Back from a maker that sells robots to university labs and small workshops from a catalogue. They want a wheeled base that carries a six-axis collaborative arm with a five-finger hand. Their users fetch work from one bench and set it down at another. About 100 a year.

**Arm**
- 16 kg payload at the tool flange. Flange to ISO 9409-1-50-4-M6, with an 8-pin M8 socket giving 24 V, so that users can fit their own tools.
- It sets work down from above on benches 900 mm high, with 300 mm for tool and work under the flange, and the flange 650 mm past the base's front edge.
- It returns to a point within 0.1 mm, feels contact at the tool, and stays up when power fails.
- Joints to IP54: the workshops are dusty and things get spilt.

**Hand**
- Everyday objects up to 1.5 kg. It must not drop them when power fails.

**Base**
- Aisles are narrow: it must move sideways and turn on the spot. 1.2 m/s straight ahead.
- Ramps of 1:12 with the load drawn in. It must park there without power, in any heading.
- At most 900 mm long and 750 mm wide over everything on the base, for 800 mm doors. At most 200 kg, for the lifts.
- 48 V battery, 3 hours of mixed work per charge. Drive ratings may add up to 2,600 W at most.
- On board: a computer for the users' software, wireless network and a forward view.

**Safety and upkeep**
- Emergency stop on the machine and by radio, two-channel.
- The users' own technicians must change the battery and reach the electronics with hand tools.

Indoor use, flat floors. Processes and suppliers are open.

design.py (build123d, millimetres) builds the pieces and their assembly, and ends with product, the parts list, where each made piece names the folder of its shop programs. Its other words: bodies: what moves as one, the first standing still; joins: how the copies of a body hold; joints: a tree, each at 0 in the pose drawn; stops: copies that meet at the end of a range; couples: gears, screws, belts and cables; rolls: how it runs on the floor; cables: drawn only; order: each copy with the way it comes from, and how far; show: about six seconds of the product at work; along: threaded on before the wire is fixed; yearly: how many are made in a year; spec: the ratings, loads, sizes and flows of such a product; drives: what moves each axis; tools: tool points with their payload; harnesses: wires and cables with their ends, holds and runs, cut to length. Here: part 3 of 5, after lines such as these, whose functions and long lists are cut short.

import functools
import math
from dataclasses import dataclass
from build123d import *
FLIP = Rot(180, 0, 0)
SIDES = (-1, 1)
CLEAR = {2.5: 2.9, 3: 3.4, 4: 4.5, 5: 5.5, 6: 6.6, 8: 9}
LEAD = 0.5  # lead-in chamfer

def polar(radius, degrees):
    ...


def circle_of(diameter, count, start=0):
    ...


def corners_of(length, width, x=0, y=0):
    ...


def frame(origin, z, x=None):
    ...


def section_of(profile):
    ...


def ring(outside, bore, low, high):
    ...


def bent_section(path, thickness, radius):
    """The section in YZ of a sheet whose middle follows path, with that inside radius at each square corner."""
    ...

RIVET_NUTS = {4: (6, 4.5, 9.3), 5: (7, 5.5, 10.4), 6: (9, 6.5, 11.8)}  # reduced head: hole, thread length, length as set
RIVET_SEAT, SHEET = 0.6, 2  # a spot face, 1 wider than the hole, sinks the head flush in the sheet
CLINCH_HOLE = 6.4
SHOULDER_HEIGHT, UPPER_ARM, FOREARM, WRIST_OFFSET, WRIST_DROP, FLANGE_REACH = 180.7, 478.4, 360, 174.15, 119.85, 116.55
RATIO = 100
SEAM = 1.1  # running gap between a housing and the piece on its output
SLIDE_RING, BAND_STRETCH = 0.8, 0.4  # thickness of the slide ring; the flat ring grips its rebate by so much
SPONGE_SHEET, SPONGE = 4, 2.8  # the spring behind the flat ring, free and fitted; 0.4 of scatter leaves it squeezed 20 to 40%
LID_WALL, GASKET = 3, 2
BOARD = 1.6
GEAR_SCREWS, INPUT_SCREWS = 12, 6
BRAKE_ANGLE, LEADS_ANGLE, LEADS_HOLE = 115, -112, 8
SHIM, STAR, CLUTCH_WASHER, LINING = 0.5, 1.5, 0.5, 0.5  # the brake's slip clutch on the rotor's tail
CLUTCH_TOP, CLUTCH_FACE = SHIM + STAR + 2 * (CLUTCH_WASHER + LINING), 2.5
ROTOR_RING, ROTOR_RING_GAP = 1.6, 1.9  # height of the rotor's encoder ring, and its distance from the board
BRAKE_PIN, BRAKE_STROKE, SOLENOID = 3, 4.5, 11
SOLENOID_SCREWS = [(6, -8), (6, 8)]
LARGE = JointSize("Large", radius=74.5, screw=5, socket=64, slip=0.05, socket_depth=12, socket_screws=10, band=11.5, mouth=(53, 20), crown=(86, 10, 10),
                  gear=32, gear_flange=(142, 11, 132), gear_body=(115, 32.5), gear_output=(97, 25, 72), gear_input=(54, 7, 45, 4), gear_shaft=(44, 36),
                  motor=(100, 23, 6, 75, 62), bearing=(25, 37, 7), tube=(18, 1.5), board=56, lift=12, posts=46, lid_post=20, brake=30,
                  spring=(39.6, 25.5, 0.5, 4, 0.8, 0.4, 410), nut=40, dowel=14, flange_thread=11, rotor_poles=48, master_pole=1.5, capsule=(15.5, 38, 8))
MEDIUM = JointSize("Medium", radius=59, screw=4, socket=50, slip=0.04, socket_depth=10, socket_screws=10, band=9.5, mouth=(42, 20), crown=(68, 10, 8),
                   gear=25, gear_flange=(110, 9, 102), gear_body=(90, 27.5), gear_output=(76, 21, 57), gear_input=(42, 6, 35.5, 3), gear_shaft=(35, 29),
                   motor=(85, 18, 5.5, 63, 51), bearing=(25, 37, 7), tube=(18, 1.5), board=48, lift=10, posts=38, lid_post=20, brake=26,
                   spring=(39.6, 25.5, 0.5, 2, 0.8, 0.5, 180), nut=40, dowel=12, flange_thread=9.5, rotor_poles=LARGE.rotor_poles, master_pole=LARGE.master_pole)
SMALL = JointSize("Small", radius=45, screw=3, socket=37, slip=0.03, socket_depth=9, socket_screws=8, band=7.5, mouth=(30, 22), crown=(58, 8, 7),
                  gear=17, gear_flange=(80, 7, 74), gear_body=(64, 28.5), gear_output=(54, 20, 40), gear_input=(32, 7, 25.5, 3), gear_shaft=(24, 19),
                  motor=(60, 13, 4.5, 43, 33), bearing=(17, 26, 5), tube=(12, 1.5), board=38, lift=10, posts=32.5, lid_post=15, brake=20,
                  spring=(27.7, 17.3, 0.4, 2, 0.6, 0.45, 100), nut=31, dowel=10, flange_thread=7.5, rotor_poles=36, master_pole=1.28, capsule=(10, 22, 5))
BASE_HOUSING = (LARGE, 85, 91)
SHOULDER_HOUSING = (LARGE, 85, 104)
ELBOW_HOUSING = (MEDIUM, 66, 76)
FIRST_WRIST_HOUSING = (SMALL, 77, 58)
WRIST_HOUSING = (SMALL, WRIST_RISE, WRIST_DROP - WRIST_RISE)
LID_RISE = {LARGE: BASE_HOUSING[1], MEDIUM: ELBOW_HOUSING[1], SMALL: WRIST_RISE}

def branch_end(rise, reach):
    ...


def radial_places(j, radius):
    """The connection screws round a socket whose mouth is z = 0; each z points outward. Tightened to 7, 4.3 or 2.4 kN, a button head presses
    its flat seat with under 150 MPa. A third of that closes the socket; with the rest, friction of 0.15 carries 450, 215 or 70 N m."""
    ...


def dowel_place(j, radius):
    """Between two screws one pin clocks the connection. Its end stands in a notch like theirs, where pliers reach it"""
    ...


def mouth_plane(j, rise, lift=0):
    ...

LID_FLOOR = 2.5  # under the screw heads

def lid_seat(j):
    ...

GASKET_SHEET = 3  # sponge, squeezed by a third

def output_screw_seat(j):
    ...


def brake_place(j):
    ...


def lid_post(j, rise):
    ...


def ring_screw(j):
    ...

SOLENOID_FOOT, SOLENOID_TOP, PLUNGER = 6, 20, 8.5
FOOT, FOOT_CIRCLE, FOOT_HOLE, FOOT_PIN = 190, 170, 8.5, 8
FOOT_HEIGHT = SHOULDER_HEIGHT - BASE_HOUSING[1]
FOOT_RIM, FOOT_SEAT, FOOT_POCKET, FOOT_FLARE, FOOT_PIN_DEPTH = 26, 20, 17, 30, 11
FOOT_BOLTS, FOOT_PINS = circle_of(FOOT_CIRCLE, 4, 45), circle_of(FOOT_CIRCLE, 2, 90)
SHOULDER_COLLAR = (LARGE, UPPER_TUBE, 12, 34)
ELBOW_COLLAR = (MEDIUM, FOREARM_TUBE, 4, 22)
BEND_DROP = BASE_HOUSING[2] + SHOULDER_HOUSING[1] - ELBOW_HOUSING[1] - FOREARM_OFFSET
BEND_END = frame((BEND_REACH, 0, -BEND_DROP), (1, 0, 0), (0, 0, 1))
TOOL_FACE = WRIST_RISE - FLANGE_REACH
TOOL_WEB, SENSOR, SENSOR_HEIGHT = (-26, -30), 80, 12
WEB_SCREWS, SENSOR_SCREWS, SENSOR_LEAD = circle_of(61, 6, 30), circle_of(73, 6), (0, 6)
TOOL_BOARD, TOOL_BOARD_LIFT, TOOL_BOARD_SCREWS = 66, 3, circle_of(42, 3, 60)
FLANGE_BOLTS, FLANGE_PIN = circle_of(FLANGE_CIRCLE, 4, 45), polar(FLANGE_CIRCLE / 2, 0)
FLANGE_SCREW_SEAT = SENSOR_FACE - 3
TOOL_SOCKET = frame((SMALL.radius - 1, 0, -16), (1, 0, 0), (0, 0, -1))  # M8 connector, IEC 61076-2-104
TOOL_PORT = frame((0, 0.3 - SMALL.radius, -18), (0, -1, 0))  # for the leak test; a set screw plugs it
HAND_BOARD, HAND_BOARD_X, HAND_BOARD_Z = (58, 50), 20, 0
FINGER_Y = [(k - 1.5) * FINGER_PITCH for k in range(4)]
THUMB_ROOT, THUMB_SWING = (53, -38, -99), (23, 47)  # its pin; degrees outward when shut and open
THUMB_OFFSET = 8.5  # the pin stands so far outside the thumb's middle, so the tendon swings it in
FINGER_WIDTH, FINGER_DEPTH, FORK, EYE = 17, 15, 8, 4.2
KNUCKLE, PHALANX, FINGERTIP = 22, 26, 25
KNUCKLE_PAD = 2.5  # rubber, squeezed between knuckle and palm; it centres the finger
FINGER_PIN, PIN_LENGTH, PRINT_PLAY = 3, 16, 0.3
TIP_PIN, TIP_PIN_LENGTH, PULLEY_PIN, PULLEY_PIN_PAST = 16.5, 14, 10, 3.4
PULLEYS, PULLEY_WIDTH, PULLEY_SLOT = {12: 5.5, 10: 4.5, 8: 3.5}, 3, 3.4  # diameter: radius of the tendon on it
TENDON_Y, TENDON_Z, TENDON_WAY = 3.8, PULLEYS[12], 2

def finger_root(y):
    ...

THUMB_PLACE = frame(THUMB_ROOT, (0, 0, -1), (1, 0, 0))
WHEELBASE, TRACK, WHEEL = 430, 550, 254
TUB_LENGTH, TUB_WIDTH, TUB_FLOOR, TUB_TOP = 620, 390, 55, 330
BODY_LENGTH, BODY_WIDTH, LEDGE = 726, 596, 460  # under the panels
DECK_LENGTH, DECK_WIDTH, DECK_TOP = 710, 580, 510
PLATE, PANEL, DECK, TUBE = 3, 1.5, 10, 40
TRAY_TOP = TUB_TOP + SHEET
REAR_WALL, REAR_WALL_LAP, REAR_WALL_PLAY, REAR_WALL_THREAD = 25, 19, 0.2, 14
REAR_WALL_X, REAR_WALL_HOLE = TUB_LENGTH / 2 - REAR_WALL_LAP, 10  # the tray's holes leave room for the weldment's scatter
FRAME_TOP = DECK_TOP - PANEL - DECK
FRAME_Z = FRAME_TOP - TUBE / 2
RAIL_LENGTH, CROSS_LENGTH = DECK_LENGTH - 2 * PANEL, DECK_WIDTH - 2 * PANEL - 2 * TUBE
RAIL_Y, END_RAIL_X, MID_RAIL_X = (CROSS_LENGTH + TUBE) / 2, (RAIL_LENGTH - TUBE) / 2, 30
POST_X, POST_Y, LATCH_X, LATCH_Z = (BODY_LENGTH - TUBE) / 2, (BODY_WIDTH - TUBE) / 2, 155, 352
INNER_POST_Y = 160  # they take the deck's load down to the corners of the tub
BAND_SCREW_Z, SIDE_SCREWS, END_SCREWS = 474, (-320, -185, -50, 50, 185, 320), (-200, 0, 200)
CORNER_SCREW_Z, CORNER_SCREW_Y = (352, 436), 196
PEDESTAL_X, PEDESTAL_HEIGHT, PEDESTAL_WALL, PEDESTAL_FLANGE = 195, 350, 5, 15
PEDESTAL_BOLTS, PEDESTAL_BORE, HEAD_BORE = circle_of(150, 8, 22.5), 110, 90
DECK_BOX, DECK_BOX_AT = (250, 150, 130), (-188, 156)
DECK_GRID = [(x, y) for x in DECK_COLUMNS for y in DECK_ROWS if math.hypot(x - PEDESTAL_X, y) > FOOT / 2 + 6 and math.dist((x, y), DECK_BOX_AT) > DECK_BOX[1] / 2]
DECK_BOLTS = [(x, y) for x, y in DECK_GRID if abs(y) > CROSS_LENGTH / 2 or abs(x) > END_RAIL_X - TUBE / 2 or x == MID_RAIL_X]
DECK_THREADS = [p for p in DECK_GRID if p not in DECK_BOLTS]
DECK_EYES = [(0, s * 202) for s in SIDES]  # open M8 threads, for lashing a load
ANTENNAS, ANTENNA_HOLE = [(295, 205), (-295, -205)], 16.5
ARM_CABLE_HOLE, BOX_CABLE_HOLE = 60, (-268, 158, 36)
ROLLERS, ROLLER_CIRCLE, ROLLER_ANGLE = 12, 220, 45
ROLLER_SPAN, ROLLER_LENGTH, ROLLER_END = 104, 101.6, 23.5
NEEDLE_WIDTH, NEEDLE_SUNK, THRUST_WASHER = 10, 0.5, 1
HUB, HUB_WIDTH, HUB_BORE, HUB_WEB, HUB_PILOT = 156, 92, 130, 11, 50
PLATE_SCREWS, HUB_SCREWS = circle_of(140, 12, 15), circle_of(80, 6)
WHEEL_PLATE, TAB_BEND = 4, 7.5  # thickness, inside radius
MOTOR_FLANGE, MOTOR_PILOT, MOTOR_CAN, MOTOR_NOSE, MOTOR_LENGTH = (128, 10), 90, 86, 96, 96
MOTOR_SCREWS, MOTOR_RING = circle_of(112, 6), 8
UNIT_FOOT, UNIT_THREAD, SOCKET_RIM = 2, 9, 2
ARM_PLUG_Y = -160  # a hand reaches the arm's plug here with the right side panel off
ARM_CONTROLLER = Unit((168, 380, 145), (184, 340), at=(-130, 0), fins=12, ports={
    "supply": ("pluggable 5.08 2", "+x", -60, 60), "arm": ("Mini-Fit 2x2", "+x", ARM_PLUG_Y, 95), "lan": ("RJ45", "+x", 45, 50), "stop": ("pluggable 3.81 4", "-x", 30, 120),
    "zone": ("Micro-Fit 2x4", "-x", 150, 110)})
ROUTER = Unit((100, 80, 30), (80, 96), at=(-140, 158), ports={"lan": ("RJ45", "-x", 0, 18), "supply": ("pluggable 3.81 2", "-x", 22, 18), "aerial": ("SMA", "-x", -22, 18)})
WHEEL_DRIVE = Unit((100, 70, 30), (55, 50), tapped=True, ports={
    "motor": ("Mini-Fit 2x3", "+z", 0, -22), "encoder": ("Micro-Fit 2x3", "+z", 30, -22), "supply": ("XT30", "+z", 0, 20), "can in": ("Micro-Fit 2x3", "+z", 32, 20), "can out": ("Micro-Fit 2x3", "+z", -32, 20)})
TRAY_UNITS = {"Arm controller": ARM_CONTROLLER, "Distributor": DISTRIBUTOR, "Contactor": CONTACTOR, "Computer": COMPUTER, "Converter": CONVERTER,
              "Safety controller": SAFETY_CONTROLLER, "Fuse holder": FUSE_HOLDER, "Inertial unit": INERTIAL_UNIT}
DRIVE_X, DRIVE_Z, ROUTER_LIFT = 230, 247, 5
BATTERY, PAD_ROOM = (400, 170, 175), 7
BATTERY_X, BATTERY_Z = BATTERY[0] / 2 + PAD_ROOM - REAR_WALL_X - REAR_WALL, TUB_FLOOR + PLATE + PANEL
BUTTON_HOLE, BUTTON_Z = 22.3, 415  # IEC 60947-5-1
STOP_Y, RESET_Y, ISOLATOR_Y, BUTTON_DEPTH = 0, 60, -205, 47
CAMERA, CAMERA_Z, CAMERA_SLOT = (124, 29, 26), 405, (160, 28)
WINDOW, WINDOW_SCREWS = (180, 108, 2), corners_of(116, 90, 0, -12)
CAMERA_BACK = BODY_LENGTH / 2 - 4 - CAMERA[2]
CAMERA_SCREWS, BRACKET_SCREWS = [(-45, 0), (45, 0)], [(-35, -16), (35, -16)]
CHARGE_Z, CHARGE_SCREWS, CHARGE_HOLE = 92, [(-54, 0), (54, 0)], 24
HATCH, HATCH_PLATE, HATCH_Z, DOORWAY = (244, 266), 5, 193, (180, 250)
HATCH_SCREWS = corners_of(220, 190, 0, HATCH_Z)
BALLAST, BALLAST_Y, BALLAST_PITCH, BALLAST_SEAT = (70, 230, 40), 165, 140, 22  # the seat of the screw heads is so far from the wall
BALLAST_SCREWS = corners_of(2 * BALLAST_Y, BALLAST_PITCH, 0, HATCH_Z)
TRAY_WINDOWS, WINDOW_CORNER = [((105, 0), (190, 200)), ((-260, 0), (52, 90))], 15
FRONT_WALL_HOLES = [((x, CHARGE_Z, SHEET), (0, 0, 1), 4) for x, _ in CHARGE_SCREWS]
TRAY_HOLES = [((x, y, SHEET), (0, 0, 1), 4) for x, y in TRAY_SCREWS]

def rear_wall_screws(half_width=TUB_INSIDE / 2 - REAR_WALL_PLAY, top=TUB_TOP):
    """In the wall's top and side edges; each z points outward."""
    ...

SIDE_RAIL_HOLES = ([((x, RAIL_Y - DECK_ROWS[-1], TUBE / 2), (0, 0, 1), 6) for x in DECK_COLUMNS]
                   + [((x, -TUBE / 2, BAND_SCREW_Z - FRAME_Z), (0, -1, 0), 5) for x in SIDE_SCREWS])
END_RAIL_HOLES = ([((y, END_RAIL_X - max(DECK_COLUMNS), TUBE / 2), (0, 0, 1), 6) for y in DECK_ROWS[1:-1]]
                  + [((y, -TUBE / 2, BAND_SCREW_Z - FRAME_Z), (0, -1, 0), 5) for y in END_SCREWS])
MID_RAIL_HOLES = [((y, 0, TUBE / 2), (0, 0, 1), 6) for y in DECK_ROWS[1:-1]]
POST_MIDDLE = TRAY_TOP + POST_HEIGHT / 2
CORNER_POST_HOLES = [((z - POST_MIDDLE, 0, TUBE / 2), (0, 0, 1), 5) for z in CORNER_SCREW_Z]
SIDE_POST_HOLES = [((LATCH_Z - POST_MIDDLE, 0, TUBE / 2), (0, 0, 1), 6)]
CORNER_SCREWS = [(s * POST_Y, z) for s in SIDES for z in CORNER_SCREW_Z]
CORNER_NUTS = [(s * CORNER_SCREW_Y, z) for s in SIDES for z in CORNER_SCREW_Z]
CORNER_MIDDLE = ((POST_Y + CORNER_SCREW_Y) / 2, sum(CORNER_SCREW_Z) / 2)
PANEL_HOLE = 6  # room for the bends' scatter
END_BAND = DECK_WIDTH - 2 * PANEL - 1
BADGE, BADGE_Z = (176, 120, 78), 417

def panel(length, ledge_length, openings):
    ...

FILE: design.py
def make_side_panel():
    with BuildSketch() as openings, Locations(*[(s * LATCH_X, LATCH_Z) for s in SIDES]):
        Circle(3.5)
    return panel(BODY_LENGTH + 2 * PANEL, DECK_LENGTH, openings.sketch)


HOOK, HOOK_INSET = (24, 6, SHEET), 2.6  # welded under a side panel's ledge; it hangs in the open top of a side post


def make_panel_hook():
    with BuildPart() as hook:
        with BuildSketch() as outline:
            Rectangle(*HOOK[:2], align=(Align.CENTER, Align.MAX))
            chamfer(outline.vertices().group_by(Axis.Y)[0], 2)
        extrude(amount=HOOK[2])
    return hook.part


def make_front_panel():
    with BuildSketch() as openings:
        with Locations((0, CAMERA_Z)):
            SlotOverall(*CAMERA_SLOT)
            with Locations(*WINDOW_SCREWS):
                Circle(CLEAR[5] / 2)
        with Locations(*CORNER_SCREWS):
            Circle(PANEL_HOLE / 2)
        with Locations(*CORNER_NUTS):
            Circle(CLINCH_HOLE / 2)
        with Locations(*[(s * (CORNER_MIDDLE[0] - 6), CORNER_MIDDLE[1]) for s in SIDES]):
            RectangleRounded(44, 60, 6)  # ways for the cables of optional scanners
    return panel(BODY_WIDTH - 1, END_BAND, openings.sketch)


def make_rear_panel():
    with BuildSketch() as openings:
        with Locations(*[(-y, BUTTON_Z) for y in (STOP_Y, RESET_Y, ISOLATOR_Y)]):
            Circle(BUTTON_HOLE / 2)
        with Locations(*CORNER_SCREWS):
            Circle(PANEL_HOLE / 2)
        with Locations((-170, 395), (105, 395)), GridLocations(12, 0, 9, 1):
            SlotOverall(70, 5, rotation=90)  # vents
    return panel(BODY_WIDTH - 1, END_BAND, openings.sketch)


def make_corner_plate():
    holes = (POST_Y - CORNER_SCREW_Y, CORNER_SCREW_Z[1] - CORNER_SCREW_Z[0])
    with BuildPart() as plate:
        with BuildSketch():
            RectangleRounded(holes[0] + 26, holes[1] + 26, 5)
            with Locations(*corners_of(*holes)):
                Circle(PANEL_HOLE / 2, mode=Mode.SUBTRACT)
        extrude(amount=PLATE)
    return plate.part


def make_side_badge():
    top, bottom, high = BADGE
    with BuildPart() as badge:
        with BuildSketch() as outline:
            Polygon((-bottom / 2, -high / 2), (bottom / 2, -high / 2), (top / 2, high / 2), (-top / 2, high / 2), align=None)
            fillet(outline.vertices(), 2)
        extrude(amount=PANEL)
    return badge.part


# ---------------------------------------------------------------- deck, deck box and pedestal
BOX_SCREWS = corners_of(200, DECK_BOX[1] + 20)


def deck_outline():
    with BuildSketch() as outline:
        RectangleRounded(DECK_LENGTH, DECK_WIDTH, 3)
        with Locations(*ANTENNAS):
            Circle(ANTENNA_HOLE / 2, mode=Mode.SUBTRACT)
        with Locations(BOX_CABLE_HOLE[:2]):
            Circle(BOX_CABLE_HOLE[2] / 2, mode=Mode.SUBTRACT)
    return outline.sketch


def make_deck_plate():
    with BuildPart() as deck:
        extrude(deck_outline(), DECK)
        with Locations((PEDESTAL_X, 0)):
            Hole(ARM_CABLE_HOLE / 2)
            with Locations(*PEDESTAL_BOLTS):
                Hole(CLEAR[8] / 2)
        with Locations(*DECK_BOLTS):
            Hole(7 / 2)
        with Locations(*DECK_THREADS):
            Hole(6 / 2)
        with Locations(*DECK_EYES):
            Hole(8 / 2)
        with Locations(*ROUTER.screws):
            Hole(4 / 2)
        with Locations(DECK_BOX_AT), Locations(*BOX_SCREWS):
            Hole(5 / 2)
    return deck.part


def make_deck_skin():
    with BuildPart() as skin:
        extrude(deck_outline(), PANEL)
        with Locations((PEDESTAL_X, 0)):
            Hole(FOOT / 2 + 0.3)
        with Locations(*DECK_GRID):
            Hole(7 / 2)
        with Locations(*DECK_EYES):
            Hole(CLEAR[8] / 2)
        with Locations(*ROUTER.screws):
            Hole(CLEAR[4] / 2)
        with Locations(DECK_BOX_AT), Locations(*BOX_SCREWS):
            Hole(PANEL_HOLE / 2)
    return skin.part


def make_router_spacer():
    return ring(8, 4.3, 0, ROUTER_LIFT)


BOX_SIDE = DECK_BOX[1] / 2 - PANEL / 2
BOX_HOOD_PATH = [(s * (DECK_BOX[0] - PANEL) / 2, z) for s in SIDES for z in (0, DECK_BOX[2] - PANEL / 2)[::-s]]
BOX_SIDE_PATH = [(-18 - BOX_SIDE, PANEL / 2), (-BOX_SIDE, PANEL / 2), (-BOX_SIDE, DECK_BOX[2] - PANEL)]
BOX_ARCH = (-68, 28, 46, 34)  # x, z, width, height


def make_deck_box_hood():
    with BuildPart() as hood:
        extrude(bent_section(BOX_HOOD_PATH, PANEL, PANEL), DECK_BOX[1] / 2, both=True)
        with BuildSketch(Plane.XZ), Locations((0, BOX_ARCH[1])):  # the cable opening toward the pedestal
            RectangleRounded(*BOX_ARCH[2:], 15)
        extrude(amount=DECK_BOX[0], mode=Mode.SUBTRACT)
    return hood.part


def make_deck_box_side():
    x, z, wide, high = BOX_ARCH
    with BuildPart() as side:
        extrude(bent_section(BOX_SIDE_PATH, PANEL, PANEL), DECK_BOX[0] / 2 - PANEL, both=True)
        chamfer(side.edges().filter_by(Axis.Y).group_by(Axis.Z)[-1], PANEL)
        with BuildSketch(Plane.XZ.offset(BOX_SIDE)), Locations((x, z)):
            RectangleRounded(wide, high, 15)
        extrude(amount=PANEL, both=True, mode=Mode.SUBTRACT)
        with Locations(*[p for p in BOX_SCREWS if p[1] < 0]):
            Hole(PANEL_HOLE / 2)
    return side.part


PEDESTAL_RIM = 10  # of the lower flange, between the tube's end and the face
PEDESTAL_SPIGOT = FOOT / 2 - PEDESTAL_WALL - 0.3
PEDESTAL_FOOT_PROFILE = [(PEDESTAL_BORE / 2, 0, 1), (FOOT / 2, 0, LEAD), (FOOT / 2, PEDESTAL_RIM), (PEDESTAL_SPIGOT, PEDESTAL_RIM),
                         (PEDESTAL_SPIGOT, PEDESTAL_FLANGE, 1), (PEDESTAL_BORE / 2, PEDESTAL_FLANGE, 1)]
PEDESTAL_HEAD_PROFILE = [(HEAD_BORE / 2, 0, 1), (FOOT / 2, 0), (FOOT / 2, PEDESTAL_FLANGE, LEAD), (HEAD_BORE / 2, PEDESTAL_FLANGE, 2)]
PEDESTAL_TUBE_LENGTH = PEDESTAL_HEIGHT - PEDESTAL_RIM - PEDESTAL_FLANGE


def make_pedestal_tube():
    return ring(FOOT, FOOT - 2 * PEDESTAL_WALL, 0, PEDESTAL_TUBE_LENGTH)


def make_pedestal_foot():
    with BuildPart() as flange:
        revolve(section_of(PEDESTAL_FOOT_PROFILE), Axis.Z)
        with Locations(*PEDESTAL_BOLTS):
            Hole(8 / 2)
    return flange.part


def make_pedestal_head():
    with BuildPart() as flange:
        revolve(section_of(PEDESTAL_HEAD_PROFILE), Axis.Z)
        with Locations(*FOOT_BOLTS, *FOOT_PINS):
            Hole(8 / 2)
    return flange.part


# ================================================================ WHERE EVERY COPY STANDS, AND THE ORDER OF ASSEMBLY
POSE = dict(base=0.5, shoulder=41.5, elbow=91, wrist_1=1.5, wrist_2=0, wrist_3=0)  # shoulder: above level; elbow: bend; wrist 1: lean of wrist 2's axis
FINGER_POSE, THUMB_POSE = (0, 21, 45, 40), (35, 25, 35)
# Flat hand to fist. The spool winds both ends of the tendon with 53 N each and stops at that torque; of its 234 in all,
# every joint bent square takes 205, and the rest takes up the cord's stretch.
SPOOL_RANGE = (-460, 460)

PLACES, BODIES, JOINS, JOINTS, STOPS, COUPLES, DRIVES, ORDER = {}, {"chassis": []}, [], [], [], [], [], []
FITTED = {}  # the copies that wires end on or are tied to
ABOVE, BELOW, AHEAD, BEHIND = (0, 0, 1), (0, 0, -1), (1, 0, 0), (-1, 0, 0)


def point(place, *xyz):
    return [round(v, 4) for v in (place * Pos(*xyz) if xyz else place).position]


def way(place, direction=ABOVE):
    return [round(v, 7) for v in (place * Pos(*direction)).position - place.position]


def stand(piece, place, body):
    PLACES.setdefault(piece, []).append(place)
    BODIES.setdefault(body, []).append(f"{piece}-{len(PLACES[piece])}")
    return BODIES[body][-1]


def fit(steps, piece, place, body, origin=ABOVE, travel=40, **joins):
    """One copy, which comes from its own direction origin; joins: kind = the copies that it is joined to."""
    name = stand(piece, place, body)
    steps.append({"put": [name], "from": way(place, origin), "travel": travel})
    for kind, others in joins.items():
        JOINS.extend([name, other, kind] for other in ([others] if isinstance(others, str) else others))
    return name


def fit_all(steps, piece, places, body, origin=ABOVE, travel=None):
    """Copies that don't touch each other; those that come the same way share a step. A screw travels its own length."""
    names, ways = [stand(piece, place, body) for place in places], {}
    for name, place in zip(names, places):
        ways.setdefault(tuple(way(place, origin)), []).append(name)
    steps.extend({"put": some, "from": list(d), "travel": travel or SCREWS[piece][2] + 1} for d, some in ways.items())
    return names


def fit_group(steps, name, inner, direction, travel):
    steps += [{"group": name, "steps": inner}, {"put": ["@" + name], "from": list(direction), "travel": travel}]


def on(place, points, z=0):
    return [place * Pos(x, y, z) for x, y in points]


def under(place, points, z=0):
    return [place * Pos(x, y, z) * FLIP for x, y in points]


SCREWS = {}
LOCKED = {"Cap": "2.5x6 2.5x10 3x8 3x10 3x12 3x20 3x25 4x10 4x16 4x30 5x12 5x20 8x22".split(), "Button": "4x8 4x10 5x12 6x25".split()}  # on what turns or shakes


def screw_name(head, standard, size, length, locked=False):
    name = f"{head} screw M{size}x{length}"
    name += ", thread lock" * (locked or f"{size}x{length}" in LOCKED[head])
    SCREWS[name] = (standard, size, length)
    return name


cap, button = functools.partial(screw_name, "Cap", "ISO4762"), functools.partial(screw_name, "Button", "ISO7380")


def hinge(name, fixed, moving, place, axis=ABOVE, **more):
    JOINTS.append({"name": name, "type": "hinge", "on": fixed, "moves": moving, "at": point(place), "axis": way(place, axis), **more})

# ---------------------------------------------------------------- chassis
def weld_chassis():
    """MIG welded in a jig, which holds the tub's open end to the rear wall's size, and powder coated as one; then its rivet nuts are set."""
    nuts = []

    def weld(piece, place, to, holes=(), origin=ABOVE, travel=40):
        name = fit(ORDER, piece, place, "chassis", origin, travel, weld=to)
        nuts.extend((size, name, place * frame(at, normal)) for at, normal, size in holes)
        return name

    tub = weld("Tub", Location(), [])
    weld("Battery tray", Pos(BATTERY_X, 0, TUB_FLOOR + PLATE), tub, travel=280)
    stop = weld("Battery stop", BATTERY_STOP, tub, travel=280)
    weld("Battery brace", BATTERY_STOP * Pos(0, SHEET + TUBE / 2, PANEL + BATTERY[2] / 2), [tub, stop], travel=280)
    for place in WHEEL_PLACES.values():
        weld("Motor ring", place * Pos(0, 0, -PLATE - MOTOR_RING), tub, (), BEHIND, 280)
    for place in DRIVE_PLACES.values():
        weld("Drive cradle", place, tub, (), (0, 1, 0), 140)
    wall = weld("Front wall", end_place(1, TUB_LENGTH / 2 - SHEET), tub, FRONT_WALL_HOLES)
    tray, rails = weld("Tray", Pos(0, 0, TUB_TOP), [tub, wall], TRAY_HOLES), []
    for s in SIDES:
        posts = [weld("Corner post", frame((e * POST_X, s * POST_Y, POST_MIDDLE), (e, 0, 0), ABOVE), tray, CORNER_POST_HOLES, AHEAD) for e in SIDES]
        posts += [weld("Side post", frame((e * LATCH_X, s * POST_Y, POST_MIDDLE), (0, s, 0), ABOVE), tray, SIDE_POST_HOLES, AHEAD) for e in SIDES]
        rails.append(weld("Side rail", Rot(0, 0, 90 + 90 * s) * Pos(0, -RAIL_Y, FRAME_Z), posts, SIDE_RAIL_HOLES))
    for e in SIDES:
        posts = [weld("Inner post", frame((e * END_RAIL_X, s * INNER_POST_Y, POST_MIDDLE), AHEAD, ABOVE), tray, (), AHEAD) for s in SIDES]
        weld("End rail", Rot(0, 0, 90 * e) * Pos(0, -END_RAIL_X, FRAME_Z), rails + posts, END_RAIL_HOLES, travel=50)
    weld("Middle rail", Rot(0, 0, 90) * Pos(0, -MID_RAIL_X, FRAME_Z), rails, MID_RAIL_HOLES, travel=50)
    for size in RIVET_NUTS:
        _, hosts, places = zip(*[nut for nut in nuts if nut[0] == size])
        JOINS.extend([nut, host, "stake"] for nut, host in zip(fit_all(ORDER, f"Rivet nut M{size}", places, "chassis", travel=15), hosts))


def end_place(end, x):
    """On the front (1) or rear (-1): z outward, y up."""
    return frame((end * x, 0, 0), (end, 0, 0), (0, end, 0))


def side_place(side, y):
    return frame((0, side * y, 0), (0, side, 0), (-side, 0, 0))


CORNERS = {"front right": (1, -1), "front left": (1, 1), "rear left": (-1, 1), "rear right": (-1, -1)}
WHEEL_PLACES = {name: frame((e * WHEELBASE / 2, s * TUB_WIDTH / 2, WHEEL / 2), (0, s, 0), BELOW) for name, (e, s) in CORNERS.items()}
DRIVE_PLACES = {name: frame((e * DRIVE_X, s * (TUB_WIDTH / 2 - PLATE), DRIVE_Z), (0, -s, 0), (s, 0, 0)) for name, (e, s) in CORNERS.items()}
BATTERY_FRONT = BATTERY_X + BATTERY[0] / 2 + PAD_ROOM
BATTERY_STOP = Pos(BATTERY_FRONT, 0, TUB_FLOOR + PLATE) * Rot(0, 0, -90)


def build_wheel(corner):
    wall, body, hand = WHEEL_PLACES[corner], f"{corner} wheel", math.prod(CORNERS[corner])
    middle, kind = wall * Pos(0, 0, (TRACK - TUB_WIDTH) / 2), "right" if hand > 0 else "left"
    motor = [stand("Wheel motor", wall, "chassis"), stand("Wheel motor output", wall, body)]
    ORDER.append({"put": motor, "from": way(wall), "travel": 220})
    fit_all(ORDER, cap(8, 22), on(wall, MOTOR_SCREWS, MOTOR_FLANGE[1]), "chassis")
    hinge(body, "chassis", body, Pos(middle.position), (0, 1, 0))
    DRIVES.append({"joint": body, "by": motor, "rated": 36, "peak": 90, "speed": 680, "brake": True})
    steps = []
    fit(steps, "Wheel hub", middle, body)
    for name, side in (("Outer", middle), ("Inner", middle * FLIP)):
        fit(steps, f"{name} wheel plate {kind}", side * Pos(0, 0, HUB_WIDTH / 2), body)
        fit_all(steps, button(5, 12), on(side, PLATE_SCREWS, HUB_WIDTH / 2 + WHEEL_PLATE), body)
    for k in range(ROLLERS):
        roller, inner = f"{corner} roller {k + 1}", []
        place = middle * Rot(0, 0, k * 360 / ROLLERS) * Pos(ROLLER_CIRCLE / 2, 0) * Rot(-hand * ROLLER_ANGLE, 0, 0)
        core = fit(inner, "Roller core", place, roller)
        fit(inner, "Roller tread", place, roller, travel=ROLLER_SPAN, overmould=core)
        for end in (place, place * FLIP):
            fit(inner, "Needle bearing", end * Pos(0, 0, ROLLER_LENGTH / 2 - NEEDLE_SUNK), roller, travel=12, press=core)
        fit(inner, "Roller axle", place, body, travel=ROLLER_SPAN + 2)
        fit_all(inner, "Thrust washer", [end * Pos(0, 0, ROLLER_LENGTH / 2) for end in (place, place * FLIP)], roller, travel=4)
        fit_group(steps, roller, inner, way(place, AHEAD), 40)
        fit_all(steps, button(5, 12), [end * Pos(0, 0, ROLLER_SPAN / 2 + WHEEL_PLATE) for end in (place, place * FLIP)], body)
        hinge(roller, body, roller, place)
    fit_group(ORDER, body, steps, way(wall), 110)
    fit_all(ORDER, button(6, 25), on(middle, HUB_SCREWS, HUB_WIDTH / 2 + WHEEL_PLATE), body)


CAMERA_PLACE = end_place(1, CAMERA_BACK) * Pos(0, CAMERA_Z)
CHARGE_PLACE = end_place(1, TUB_LENGTH / 2) * Pos(0, CHARGE_Z)
CONTROLS = {name: end_place(-1, BODY_LENGTH / 2 + PANEL) * Pos(-y, BUTTON_Z) for name, y in (("Emergency stop button", STOP_Y), ("Reset button", RESET_Y), ("Isolator", ISOLATOR_Y))}

# Tie mounts: what each sticks to, and its place with x along the wires
TIE_MOUNTS = {**{name: ("Tray-1", frame((x, y, TRAY_TOP), ABOVE, AHEAD)) for name, x, y in (
                  ("main", -130, -212), ("coil 2", -30, -236), ("coil 3", 200, -232), ("safety 1", -10, 237), ("safety 2", -200, 237))},
              **{name: ("Tray-1", frame((x, y, TUB_TOP), BELOW, AHEAD)) for name, x, y in (("rear right", -90, -45), ("rear left", -90, 35), ("can right", -30, -85))},
              "converter": ("Tray-1", frame((216, -20, TRAY_TOP), ABOVE, (0, 1, 0))),
              "coil 1": ("Arm controller-1", frame((ARM_CONTROLLER.at[0] - ARM_CONTROLLER.size[0] / 2, -100, 395), BEHIND, (0, 1, 0))),
              **{name: ("Arm controller-1", frame((-130, ARM_CONTROLLER.size[1] / 2, z), (0, 1, 0), AHEAD)) for name, z in (("lan", 410), ("router", 436))},
              **{f"aerial {k}": (f"Side post-{5 - k}", frame((e * LATCH_X, POST_Y - TUBE / 2, 440), (0, -1, 0), AHEAD)) for k, e in ((1, 1), (2, -1))},
              "arm": ("Middle rail-1", frame((MID_RAIL_X, ARM_PLUG_Y, FRAME_TOP - TUBE), BELOW, AHEAD))}


def equip_base():
    fit(ORDER, "Rear wall", end_place(-1, REAR_WALL_X), "chassis", travel=90)
    fit_all(ORDER, cap(8, 14, locked=True), [end_place(-1, REAR_WALL_X) * place for place in rear_wall_screws(TUB_WIDTH / 2, TRAY_TOP)], "chassis")
    rear = end_place(-1, REAR_WALL_X + REAR_WALL)
    fit_all(ORDER, "Ballast block", [rear * Pos(s * BALLAST_Y, HATCH_Z) for s in SIDES], "chassis", travel=50)
    fit_all(ORDER, cap(8, 35), on(rear, BALLAST_SCREWS, BALLAST_SEAT), "chassis")
    for name, (middle, _) in zip(("Front", "Rear"), TRAY_WINDOWS):
        ORDER.append({"put": [stand(name + " grommet strip", Pos(*middle, TUB_TOP), "chassis")], "in_place": "wound"})
    for (e, s), place in zip(CORNERS.values(), DRIVE_PLACES.values()):
        way_in = [[0, 0, 35], [125 - DRIVE_X, 0, 0], [0, 0, 290]] if e > 0 else [[-200, 0, 0]]  # by the tray's window and over the battery stop, or by the battery's doorway
        ORDER.append({"put": [stand("Wheel drive", place, "chassis")], "path": [[0, -120 * s, 0], *way_in]})
        fit_all(ORDER, button(4, 10), under(place, WHEEL_DRIVE.screws, -PLATE), "chassis")
    fit(ORDER, "Charging contacts", CHARGE_PLACE, "chassis", travel=70)
    fit_all(ORDER, button(4, 14), on(CHARGE_PLACE, CHARGE_SCREWS, 4), "chassis")
    steps, bracket = [], Pos(CAMERA_BACK - PANEL, 0, TRAY_TOP) * Rot(0, 0, -90)
    fit(steps, "Camera bracket", bracket, "chassis")
    fit(steps, "Depth camera", CAMERA_PLACE, "chassis")
    fit_all(steps, button(4, 8), under(CAMERA_PLACE, CAMERA_SCREWS, -PANEL), "chassis")
    fit_group(ORDER, "camera", steps, AHEAD, 70)
    fit_all(ORDER, cap(4, 12), on(bracket, BRACKET_SCREWS, PANEL), "chassis")
    for name, unit in TRAY_UNITS.items():
        place = Pos(*unit.at, TRAY_TOP)
        ORDER.append({"put": [stand(name, place, "chassis")], "path": [[40, 0, 0]] * (0 < unit.at[0] < 200) + [[0, 0, 180]]})  # past the middle rail
        fit_all(ORDER, cap(4, 12), on(Location(), unit.screws, TRAY_TOP + UNIT_FOOT), "chassis", travel=100)
    for name, (host, place) in TIE_MOUNTS.items():
        hung = [[0, 0, -10], [125 - place.position.X, 0, 0]] if way(place)[2] < 0 else [[(20 if host.startswith("Side post") else 8) * v for v in way(place)]]
        FITTED[name] = stand("Tie mount", place, "chassis")
        ORDER.append({"put": [FITTED[name]], "path": hung + [[0, 0, 200]]})
        JOINS.append([FITTED[name], host, "glue"])
    for s in SIDES:
        for name, place, screws in (("End band", end_place(s, RAIL_LENGTH / 2), END_SCREWS), ("Side band", side_place(s, DECK_WIDTH / 2 - PANEL), SIDE_SCREWS)):
            fit(ORDER, name, place, "chassis")
            fit_all(ORDER, button(5, 14), on(place, [(x, BAND_SCREW_Z) for x in screws], PANEL), "chassis", travel=20)
    for end, name in ((1, "Front panel"), (-1, "Rear panel")):
        steps, face = [], end_place(end, BODY_LENGTH / 2)
        sheet = fit(steps, name, Rot(0, 0, 90 * end) * Pos(0, -BODY_LENGTH / 2), "chassis")
        if end > 0:
            JOINS.extend([nut, sheet, "press"] for nut in fit_all(steps, "Clinch nut", under(face, CORNER_NUTS), "chassis", travel=12))
            window = face * Pos(0, CAMERA_Z, -WINDOW[2])
            fit(steps, "Camera window", window, "chassis", BELOW)
            fit_all(steps, button(5, 16), on(window, WINDOW_SCREWS, WINDOW[2] + PANEL), "chassis")
            fit_all(steps, "Lock nut", under(window, WINDOW_SCREWS), "chassis", travel=16)  # no thread lock: it cracks acrylic
        else:
            for control, place in CONTROLS.items():
                fit(steps, control, place, "chassis", travel=22)
            fit_all(steps, "Panel nut", [place * Pos(0, 0, -PANEL) * FLIP for place in CONTROLS.values()], "chassis", travel=22)
            for control, place in CONTROLS.items():
                fit(steps, control + " contacts", place, "chassis", BELOW, 10, clamp=control + "-1")  # it latches on the neck by a locking lever
        fit_group(ORDER, name.lower(), steps, (end, 0, 0), 50)
        if end > 0:
            fit_all(ORDER, "Corner plate", [face * Pos(s * CORNER_MIDDLE[0], CORNER_MIDDLE[1], PANEL) for s in SIDES], "chassis", travel=10)
            fit_all(ORDER, button(5, 16), on(face, CORNER_SCREWS, PANEL + PLATE), "chassis")
            fit_all(ORDER, button(5, 8), on(face, CORNER_NUTS, PANEL + PLATE), "chassis")
        else:
            fit_all(ORDER, button(5, 14), on(face, CORNER_SCREWS, PANEL), "chassis")


PEDESTAL = Pos(PEDESTAL_X, 0, DECK_TOP - PANEL)
PEDESTAL_TOP = PEDESTAL * Pos(0, 0, PEDESTAL_HEIGHT)
ROUTER_PLACE = Pos(*ROUTER.at, DECK_TOP + ROUTER_LIFT)


def build_deck():
    column, steps = [], []
    low = fit(column, "Pedestal foot", PEDESTAL, "chassis")
    tube = fit(column, "Pedestal tube", PEDESTAL * Pos(0, 0, PEDESTAL_RIM), "chassis", weld=low)
    head = fit(column, "Pedestal head", PEDESTAL * Pos(0, 0, PEDESTAL_HEIGHT - PEDESTAL_FLANGE), "chassis", weld=tube)
    JOINS.extend([pin, head, "press"] for pin in fit_all(column, "Foot pin", on(PEDESTAL, FOOT_PINS, PEDESTAL_HEIGHT - 12), "chassis", travel=14))
    fit(steps, "Deck plate", Pos(0, 0, FRAME_TOP), "chassis")
    fit(steps, "Deck skin", Pos(0, 0, DECK_TOP - PANEL), "chassis")
    fit(steps, "Pedestal grommet", PEDESTAL, "chassis", travel=20)
    fit_group(steps, "pedestal", column, ABOVE, 20)
    fit_all(steps, cap(8, 25), under(PEDESTAL, PEDESTAL_BOLTS, -DECK), "chassis")
    for place in on(Location(), ANTENNAS, DECK_TOP):
        steps.append({"put": [stand("Antenna base", place, "chassis"), stand("Antenna", place, "chassis")], "from": list(ABOVE), "travel": 30})
    fit_all(steps, "Antenna nut", under(Location(), ANTENNAS, FRAME_TOP), "chassis", travel=14)
    fit(steps, "Deck grommet", Pos(*BOX_CABLE_HOLE[:2], DECK_TOP), "chassis", travel=20)
    fit_all(steps, "Router spacer", on(Location(), ROUTER.screws, DECK_TOP), "chassis", travel=10)
    fit(steps, "Router", ROUTER_PLACE, "chassis")
    fit_all(steps, cap(4, 16), on(Location(), ROUTER.screws, DECK_TOP + ROUTER_LIFT + UNIT_FOOT), "chassis")
    fit_group(ORDER, "deck", steps, ABOVE, 40)
    fit_all(ORDER, button(6, 25), on(Location(), DECK_BOLTS, DECK_TOP), "chassis")
    fit_all(ORDER, button(6, 12), on(Location(), DECK_THREADS, DECK_TOP), "chassis")


def close_base():
    fit(ORDER, "Battery pad", end_place(-1, -BATTERY_FRONT) * Pos(0, BATTERY_Z + BATTERY[2] / 2), "chassis", travel=480, glue="Battery stop-1")
    fit(ORDER, "Battery", Pos(BATTERY_X, 0, BATTERY_Z), "chassis", BEHIND, 470)  # last, so that the tub is wired empty and dead
    box, place = [], Pos(*DECK_BOX_AT, DECK_TOP)
    hood = fit(box, "Deck box hood", place * Rot(0, 0, 90), "chassis")
    for turn in (place, place * Rot(0, 0, 180)):
        fit(box, "Deck box side", turn, "chassis", (0, -1, 0), weld=hood)
    fit_group(ORDER, "deck box", box, ABOVE, 60)
    fit_all(ORDER, button(5, 12), on(place, BOX_SCREWS, PANEL), "chassis")
    steps, rear = [], end_place(-1, REAR_WALL_X + REAR_WALL)
    hatch = fit(steps, "Battery hatch", rear, "chassis")
    fit(steps, "Battery pad", rear * Pos(0, BATTERY_Z + BATTERY[2] / 2) * FLIP, "chassis", glue=hatch)
    fit_group(ORDER, "hatch", steps, BEHIND, 100)
    fit_all(ORDER, button(5, 14), on(rear, HATCH_SCREWS, HATCH_PLATE), "chassis")
    for s in SIDES:
        face = side_place(s, BODY_WIDTH / 2 + PANEL)
        steps = []
        sheet = fit(steps, "Side panel", Rot(0, 0, 90 + 90 * s) * Pos(0, -BODY_WIDTH / 2), "chassis")
        for e in SIDES:
            fit(steps, "Panel hook", face * Pos(e * LATCH_X, LEDGE, -PANEL - HOOK_INSET - HOOK[2]), "chassis", BELOW, weld=sheet)
        ORDER.extend([{"group": sheet.lower(), "steps": steps}, {"put": ["@" + sheet.lower()], "path": [[0, 0, HOOK[1]], [0, 50 * s, 0]]}])
        fit(ORDER, "Side badge", face * Pos(0, BADGE_Z), "chassis", glue=sheet)
        fit_all(ORDER, "Wing screw", [face * Pos(e * LATCH_X, LATCH_Z) * Rot(0, 0, 90) for e in SIDES], "chassis", travel=18)


# ---------------------------------------------------------------- arm
FOOT_PLACE = PEDESTAL * Pos(0, 0, PEDESTAL_HEIGHT + FOOT_HEIGHT)
J1 = FOOT_PLACE * Rot(0, 0, 90 + POSE["base"])
J2_SOCKET = J1 * branch_end(*BASE_HOUSING[1:])
J2 = J2_SOCKET * Rot(0, 0, 90 - POSE["shoulder"])
J3 = J2 * Pos(UPPER_ARM, 0, SHOULDER_HOUSING[1] - ELBOW_HOUSING[1]) * Rot(0, 0, 180)
BEND_PLACE = J3 * Rot(0, 0, 180 + POSE["elbow"])
J4 = BEND_PLACE * Pos(FOREARM, 0, FIRST_WRIST_HOUSING[1] - BEND_DROP) * Rot(0, 180, 0)
J4_SOCKET = J4 * Rot(0, 0, POSE["elbow"] - POSE["shoulder"] - 90 + POSE["wrist_1"])
J5 = J4_SOCKET * branch_end(*WRIST_HOUSING[1:]).inverse()
J5_SOCKET = J5 * Rot(0, 0, POSE["wrist_2"] - 90)
J6 = J5_SOCKET * branch_end(*WRIST_HOUSING[1:]).inverse()
TOOL = J6 * Rot(0, 0, POSE["wrist_3"])
HAND = TOOL * frame((0, 0, TOOL_FACE), AHEAD, BELOW)
# Joint: housing's name, its sizes, its place and link, the place and link of the socket on its output, range
ARM = {"base": ("Base housing", BASE_HOUSING, J1, "shoulder link", FOOT_PLACE, "chassis", (-360, 360)),
       "shoulder": ("Shoulder housing", SHOULDER_HOUSING, J2, "upper arm", J2_SOCKET, "shoulder link", (-360, 360)),
       "elbow": ("Elbow housing", ELBOW_HOUSING, J3, "upper arm", BEND_PLACE, "forearm", (-160 - POSE["elbow"], 160 - POSE["elbow"])),
       "wrist 1": ("First wrist housing", FIRST_WRIST_HOUSING, J4, "forearm", J4_SOCKET, "wrist 1 link", (-360, 360)),
       "wrist 2": ("Wrist housing", WRIST_HOUSING, J5, "wrist 1 link", J5_SOCKET, "wrist 2 link", (-360, 360)),
       "wrist 3": ("Wrist housing", WRIST_HOUSING, J6, "wrist 2 link", TOOL, "tool", (-360, 360))}
LINKS = ["chassis", "shoulder link", "upper arm", "forearm", "wrist 1 link", "wrist 2 link", "tool"]
# Rated is what the reducers bear on average; the motors give that at 65% efficiency. Only stretched out level with all 16 kg do shoulder and elbow
# hold more, 250 and 115 N m, a quarter under their peaks; the controller times that by the winding's heat.
RATINGS = {LARGE: (216, 330, 120), MEDIUM: (108, 150, 180), SMALL: (39, 54, 180)}  # rated and peak N m, degrees a second
RING_SCREW_ANGLE = 205  # over the low side of the lid's seam, where a key reaches it


def build_joint(joint):
    """A joint module as it leaves its bench; gives its steps."""
    piece, (j, rise, _), place, link, socket, output, span = ARM[joint]
    size, rotor, pin, steps, gear, shaft = j.name + " ", joint + " rotor", joint + " brake pin", [], [], []
    case = fit(steps, piece, place, link)
    wound = fit(steps, size + "motor stator", place, link, BELOW, j.carrier, glue=case)
    reducer = [stand(size + "reducer circular spline", place, link), stand(size + "reducer flexspline output", socket, output), stand(size + "reducer wave generator", place, rotor)]
    gear.append({"put": reducer})
    hub = fit(shaft, size + "rotor shaft", place, rotor)
    magnets = fit(shaft, size + "motor rotor", place, rotor, BELOW, glue=hub)
    top, shared = place * Pos(0, 0, j.carrier_top), "Small " if j is SMALL else "Large "  # the elbow's tail and tube are those of the large joints
    fit(shaft, shared + "tube bush", top * Pos(0, 0, j.tail - LEAD), rotor, travel=12, press=hub)
    fit_group(gear, rotor, shaft, way(place), 20)
    fit_all(gear, cap(j.gear_input[3], j.motor[1] + 7), on(place, circle_of(j.gear_input[2], INPUT_SCREWS), j.hub_end), rotor)
    fit_group(steps, joint + " gear", gear, way(place, BELOW), j.board_z + 5)
    fit_all(steps, cap(j.screw, 4 * j.screw), under(place, circle_of(j.gear_flange[2], GEAR_SCREWS, 15), j.seat - j.gear_flange[1]), link)
    flange = fit(steps, size + "output flange", socket, output, BELOW, 15)
    fit_all(steps, cap(j.screw, j.short_screw), under(socket, circle_of(j.gear_output[2], GEAR_SCREWS), output_screw_seat(j)), output)
    tube = fit(steps, size + "cable tube", socket, output, travel=rise + 1.3 * j.radius, glue=flange)
    deep = rise + 1.2 * j.radius - j.carrier
    plate = fit(steps, size + "bearing carrier", place, link, travel=deep)
    fit_all(steps, cap(3, j.bearing[2] + 5), on(place, j.carrier_screws, j.carrier_top), link)
    fit(steps, f"Cable bush {j.bearing[2]}", place * Pos(*polar(j.leads, LEADS_ANGLE), j.carrier_top), link, travel=deep, press=plate)
    rings = [stand(size + "rotor bearing outer ring", place * Pos(0, 0, j.carrier), link), stand(size + "rotor bearing inner ring", place * Pos(0, 0, j.carrier), rotor)]
    steps.append({"put": rings, "from": way(place), "travel": deep})
    JOINS.extend([[rings[0], plate, "press"], [rings[1], hub, "press"]])
    fit(steps, shared + "brake shim", top, rotor, travel=deep)
    fit(steps, shared + "clutch washer", top * Pos(0, 0, SHIM), rotor, travel=deep)
    fit(steps, shared + "clutch lining", top * Pos(0, 0, SHIM + CLUTCH_WASHER), rotor, travel=deep)
    star = fit(steps, size + "brake star", top * Rot(0, 0, BRAKE_ANGLE) * Pos(0, 0, SHIM + CLUTCH_WASHER + LINING), joint + " brake star", travel=deep)
    lining = fit(steps, shared + "clutch lining", top * Pos(0, 0, CLUTCH_TOP - CLUTCH_WASHER - LINING), rotor, travel=deep)
    fit(steps, shared + "clutch washer", top * Pos(0, 0, CLUTCH_TOP - CLUTCH_WASHER), rotor, travel=deep)
    fit(steps, size + "disc spring", top * Pos(0, 0, CLUTCH_TOP), rotor, travel=deep)
    nut = fit(steps, size + "clutch nut", top, rotor, travel=deep)  # set to the slip torque on the bench, with thread lock
    fit(steps, shared + "rotor encoder ring", top * Pos(0, 0, j.tail - ROTOR_RING), rotor, travel=deep, glue=nut)
    brake = place * brake_place(j)
    solenoid = [stand("Brake solenoid", brake, link), stand("Brake pin", brake, pin)]
    steps.append({"put": solenoid, "from": way(place), "travel": deep})
    fit_all(steps, cap(2.5, 10), on(brake, SOLENOID_SCREWS, SOLENOID_FOOT), link)
    fit_all(steps, f"Standoff M3x{j.lift}", on(top, j.post_points), link, travel=deep)
    board = fit(steps, size + "joint board", place * Pos(0, 0, j.board_z), link, travel=deep)
    encoder, slip_ring = place * Rot(0, 0, RING_SCREW_ANGLE) * Pos(0, 0, j.tube_end), []
    if j.capsule:
        slip_ring = [stand(size + "slip ring case", socket * Pos(0, 0, j.tube_end), output), stand(size + "slip ring spindle", place * Pos(0, 0, j.tube_end), link)]
        steps.append({"put": slip_ring, "from": way(place), "travel": deep})
        JOINS.append([slip_ring[0], tube, "glue"])
    fit(steps, shared + "output encoder ring", encoder, output, travel=deep)
    fit(steps, "Set screw, thread lock", encoder * ring_screw(j), output, travel=7)  # only snug on the thin tube: the ring carries no torque
    fit_all(steps, f"Standoff M3x{lid_post(j, rise)}", on(place, j.post_points, j.board_z + BOARD), link, travel=deep)
    bridge = fit(steps, ("Tall " if rise > LID_RISE[j] else size) + "tie bridge", place * Pos(0, 0, j.board_z + BOARD), link, travel=deep)
    parent, child = sorted((link, output), key=LINKS.index)
    hinge(joint, parent, child, place, range=list(span))
    hinge(rotor, link, rotor, place)
    # Between linings of friction 0.3 the star slips at 3.4, 1.5 or 0.6 N m. The stretched, loaded arm drives back 2.5, 1.1 or 0.45 at most,
    # and the reducers bear 4.8, 2.1 or 0.8 for a moment. It is a parking brake: the pin drops on a turning star only when the power fails.
    hinge(joint + " brake star", rotor, joint + " brake star", top, holds_by=[lining, star])
    JOINTS.append({"name": pin, "type": "slide", "on": link, "moves": pin, "at": point(brake), "axis": way(brake, BELOW), "range": [0, BRAKE_STROKE], "holds_by": solenoid})
    COUPLES.append({"follows": rotor, "drive": joint, "ratio": RATIO if child == link else -RATIO, "between": [reducer[2], reducer[1]], "unit": True})
    DRIVES.append({"joint": joint, "by": [wound, magnets], **dict(zip(("rated", "peak", "speed"), RATINGS[j])), "brake": True})
    FITTED[joint] = dict(board=board, stator=wound, solenoid=solenoid[0], bridge=bridge, flange=flange, slip_ring=slip_ring)
    return steps


def connect(j, socket, body, name, steps, origin, spigot):
    """Plugs a group in at a socket, pins and screws it from the side, and stretches sponge ring and flat ring over pin and screws.
    spigot: the end piece in the socket, or the joint whose output flange it is. The pin, m6 in H7, is tapped into it."""
    if spigot in ARM:
        spigot = FITTED[spigot]["flange"]
        fit(ORDER, j.name + " slide ring", socket * Pos(0, 0, SEAM - SLIDE_RING), body, origin, 20)
    fit_group(ORDER, name, steps, way(socket, origin), j.socket_depth + 10)
    fit(ORDER, j.name + " socket pin", socket * dowel_place(j, j.dowel_floor), body, travel=25, press=spigot)
    fit_all(ORDER, button(j.screw, j.socket_screw, locked=True), [socket * p for p in radial_places(j, j.socket_screw_seat)], body, travel=25)
    for band, place in ((" sponge ring", socket * Pos(0, 0, (SPONGE - SPONGE_SHEET) / 2 - j.band)), (" flat ring", socket)):
        ORDER.append({"put": [stand(j.name + band, place, body)], "in_place": "opened"})  # a closed rubber band, stretched on


def link_tube(name, body, near, far, first, second):
    """Bonded in a jig that takes both end pieces by their pin holes, so that the joints' axes come out parallel."""
    steps = []
    end = fit(steps, first[0], near, body)
    tube = fit(steps, name, near * Pos(0, 0, first[1][3]), body, glue=end)
    fit(steps, second, far, body, BELOW, glue=tube)
    return steps


TOOL_BOARD_PLACE = TOOL * Pos(0, 0, TOOL_WEB[0] + TOOL_BOARD_LIFT)


def build_tool_end():
    steps = []
    fit(steps, "Tool housing", TOOL, "tool")
    fit(steps, "Force sensor", TOOL, "tool", BELOW, 20)
    fit_all(steps, button(4, 10), on(TOOL, WEB_SCREWS, TOOL_WEB[0]), "tool")
    flange = fit(steps, "Tool flange", TOOL, "tool", BELOW, 20)
    fit_all(steps, button(4, 8), under(TOOL, SENSOR_SCREWS, FLANGE_SCREW_SEAT), "tool")
    fit(steps, "Flange pin", TOOL * Pos(*FLANGE_PIN, TOOL_FACE - 5), "tool", BELOW, 12, press=flange)
    fit(steps, "Tool socket", TOOL * TOOL_SOCKET, "tool", travel=12)
    fit(steps, "Set screw, thread lock", TOOL * TOOL_PORT, "tool", travel=6)
    fit_all(steps, "Board spacer", on(TOOL, TOOL_BOARD_SCREWS, TOOL_WEB[0]), "tool", travel=30)
    fit(steps, "Tool board", TOOL_BOARD_PLACE, "tool", travel=30)
    fit_all(steps, cap(3, 8), on(TOOL_BOARD_PLACE, TOOL_BOARD_SCREWS, BOARD), "tool")
    return steps


def build_arm():
    fit(ORDER, "Arm foot", FOOT_PLACE, "chassis", travel=20)
    fit_all(ORDER, cap(8, 35), on(FOOT_PLACE, FOOT_BOLTS, FOOT_SEAT - FOOT_HEIGHT), "chassis")
    steps = build_joint("base")
    fit(steps, "Base strain relief", FOOT_PLACE * Pos(0, 0, -LARGE.socket_depth), "chassis", BELOW, 10, press=FITTED["base"]["flange"])
    connect(LARGE, FOOT_PLACE, "chassis", "base joint", steps, ABOVE, "base")
    connect(LARGE, J2_SOCKET, "shoulder link", "shoulder joint", build_joint("shoulder"), ABOVE, "shoulder")
    near, far = J2 * branch_end(*SHOULDER_HOUSING[1:]), J3 * branch_end(*ELBOW_HOUSING[1:])
    connect(LARGE, near, "upper arm", "upper arm tube", link_tube("Upper arm tube", "upper arm", near, far, ("Shoulder collar", SHOULDER_COLLAR), "Upper arm end"), ABOVE, "Shoulder collar-1")
    connect(MEDIUM, far, "upper arm", "elbow joint", build_joint("elbow"), BELOW, "Upper arm end-1")
    steps = []
    fit(steps, "Elbow bend", BEND_PLACE, "forearm")
    connect(MEDIUM, BEND_PLACE, "forearm", "elbow bend", steps, BELOW, "elbow")
    near, far = BEND_PLACE * BEND_END, J4 * branch_end(*FIRST_WRIST_HOUSING[1:])
    connect(MEDIUM, near, "forearm", "forearm tube", link_tube("Forearm tube", "forearm", near, far, ("Elbow collar", ELBOW_COLLAR), "Forearm end"), ABOVE, "Elbow collar-1")
    connect(SMALL, far, "forearm", "wrist 1 joint", build_joint("wrist 1"), BELOW, "Forearm end-1")
    connect(SMALL, J4_SOCKET, "wrist 1 link", "wrist 2 joint", build_joint("wrist 2"), BELOW, "wrist 1")
    connect(SMALL, J5_SOCKET, "wrist 2 link", "wrist 3 joint", build_joint("wrist 3"), BELOW, "wrist 2")
    fit(ORDER, "Strain relief", TOOL * Pos(0, 0, -SMALL.socket_depth), "tool", BELOW, 10, press=FITTED["wrist 3"]["flange"])
    connect(SMALL, TOOL, "tool", "tool end", build_tool_end(), BELOW, "wrist 3")


def close_arm():
    for _, (j, rise, _), place, link, *_ in ARM.values():
        steps, top = [], place * Pos(0, 0, rise)
        shell = fit(steps, j.name + " lid", top, link)
        fit(steps, j.name + " lid gasket", top * mouth_plane(j, 0, GASKET - GASKET_SHEET).location * Pos(0.4, 0), link, BELOW, 20, glue=shell)
        fit_group(ORDER, shell.lower(), steps, way(place), j.radius)
        fit_all(ORDER, cap(3, 8), on(top, j.post_points, lid_seat(j) + LID_FLOOR), link, travel=0.8 * j.radius)


# ---------------------------------------------------------------- hand
FINGERS = {}  # name: body, middle line, length and pulley of each segment
HAND_BOARD_PLACE = HAND * frame((HAND_BOARD_X, 0, HAND_BOARD_Z), AHEAD, (0, 1, 0))


SPREAD = {"index": (-3, 2.5), "middle": (-2.5, 2.5), "ring": (-2.5, 2.5), "little": (-2.5, 3)}  # what a knuckle gives sideways against its pad
ROOTS = dict(zip(("thumb", *SPREAD), [THUMB_PLACE, *map(finger_root, FINGER_Y)]))

# Segments: piece, length, angle, and the pulleys at its root, which get smaller toward the tip as the lever of a grip does
FINGER_SEGMENTS = list(zip(("Finger knuckle", "Finger phalanx", "Finger phalanx", "Fingertip"), (KNUCKLE, PHALANX, PHALANX, FINGERTIP), FINGER_POSE, (None, 12, 10, 8)))
THUMB_SEGMENTS = list(zip(("Thumb knuckle", "Finger phalanx", "Fingertip"), (KNUCKLE, PHALANX, FINGERTIP), THUMB_POSE, (None, 12, 8)))


def build_finger(name, palm):
    steps, parent, fork, place, FINGERS[name] = [], "tool", palm, HAND * ROOTS[name], []
    for k, (piece, length, angle, pulley) in enumerate(THUMB_SEGMENTS if name == "thumb" else FINGER_SEGMENTS):
        body, pin = f"{name} {k}", place * Rot(90, 0, 0) if k else place
        place = place * (Rot(0, -angle, 0) if k else Rot(0, 0, angle))
        if k:
            fit_all(steps, f"Tendon pulley {pulley}", [pin * Pos(0, 0, s * TENDON_Y) for s in SIDES], parent, AHEAD, 16)
        segment = fit(steps, piece, place, body, AHEAD, 16)
        if k:
            fit(steps, "Finger pin", pin * Pos(0, 0, -PIN_LENGTH / 2), parent, travel=PIN_LENGTH + 2, press=fork)
        if k or name == "thumb":
            ratio = (angle if k else THUMB_SWING[0] - angle) / SPOOL_RANGE[1]
            span = sorted(round(ratio * turn, 2) for turn in SPOOL_RANGE)
            hinge(body, parent, body, pin, range=span)
            COUPLES.append({"follows": body, "drive": "grip", "ratio": ratio, "cable": True})
            STOPS.extend({"joint": body, "at": at, "between": [segment, fork]} for at in (span[:1] if k else span))
        else:
            pad = fit(steps, "Knuckle pad", place * frame((FORK - KNUCKLE_PAD, 0, 0), AHEAD, (0, 1, 0)), body, BELOW, 16, glue=segment)
            hinge(body, parent, body, pin, range=list(SPREAD[name]), holds_by=[pad, palm])
        if piece == "Thumb knuckle":
            place = place * Pos(0, -THUMB_OFFSET)
        FINGERS[name].append((body, place, length, pulley))
        parent, fork, place = body, segment, place * Pos(length, 0)
    tip = place * Pos(TIP_PIN - FINGERTIP, 0)
    fit(steps, f"Tendon pulley {pulley}", tip * Pos(0, 0, PULLEYS[pulley]), parent, (0, 1, 0), 14)
    fit(steps, "Fingertip pin", tip * Pos(0, 0, -TIP_PIN_LENGTH / 2), parent, BELOW, PIN_LENGTH, press=fork)
    return steps
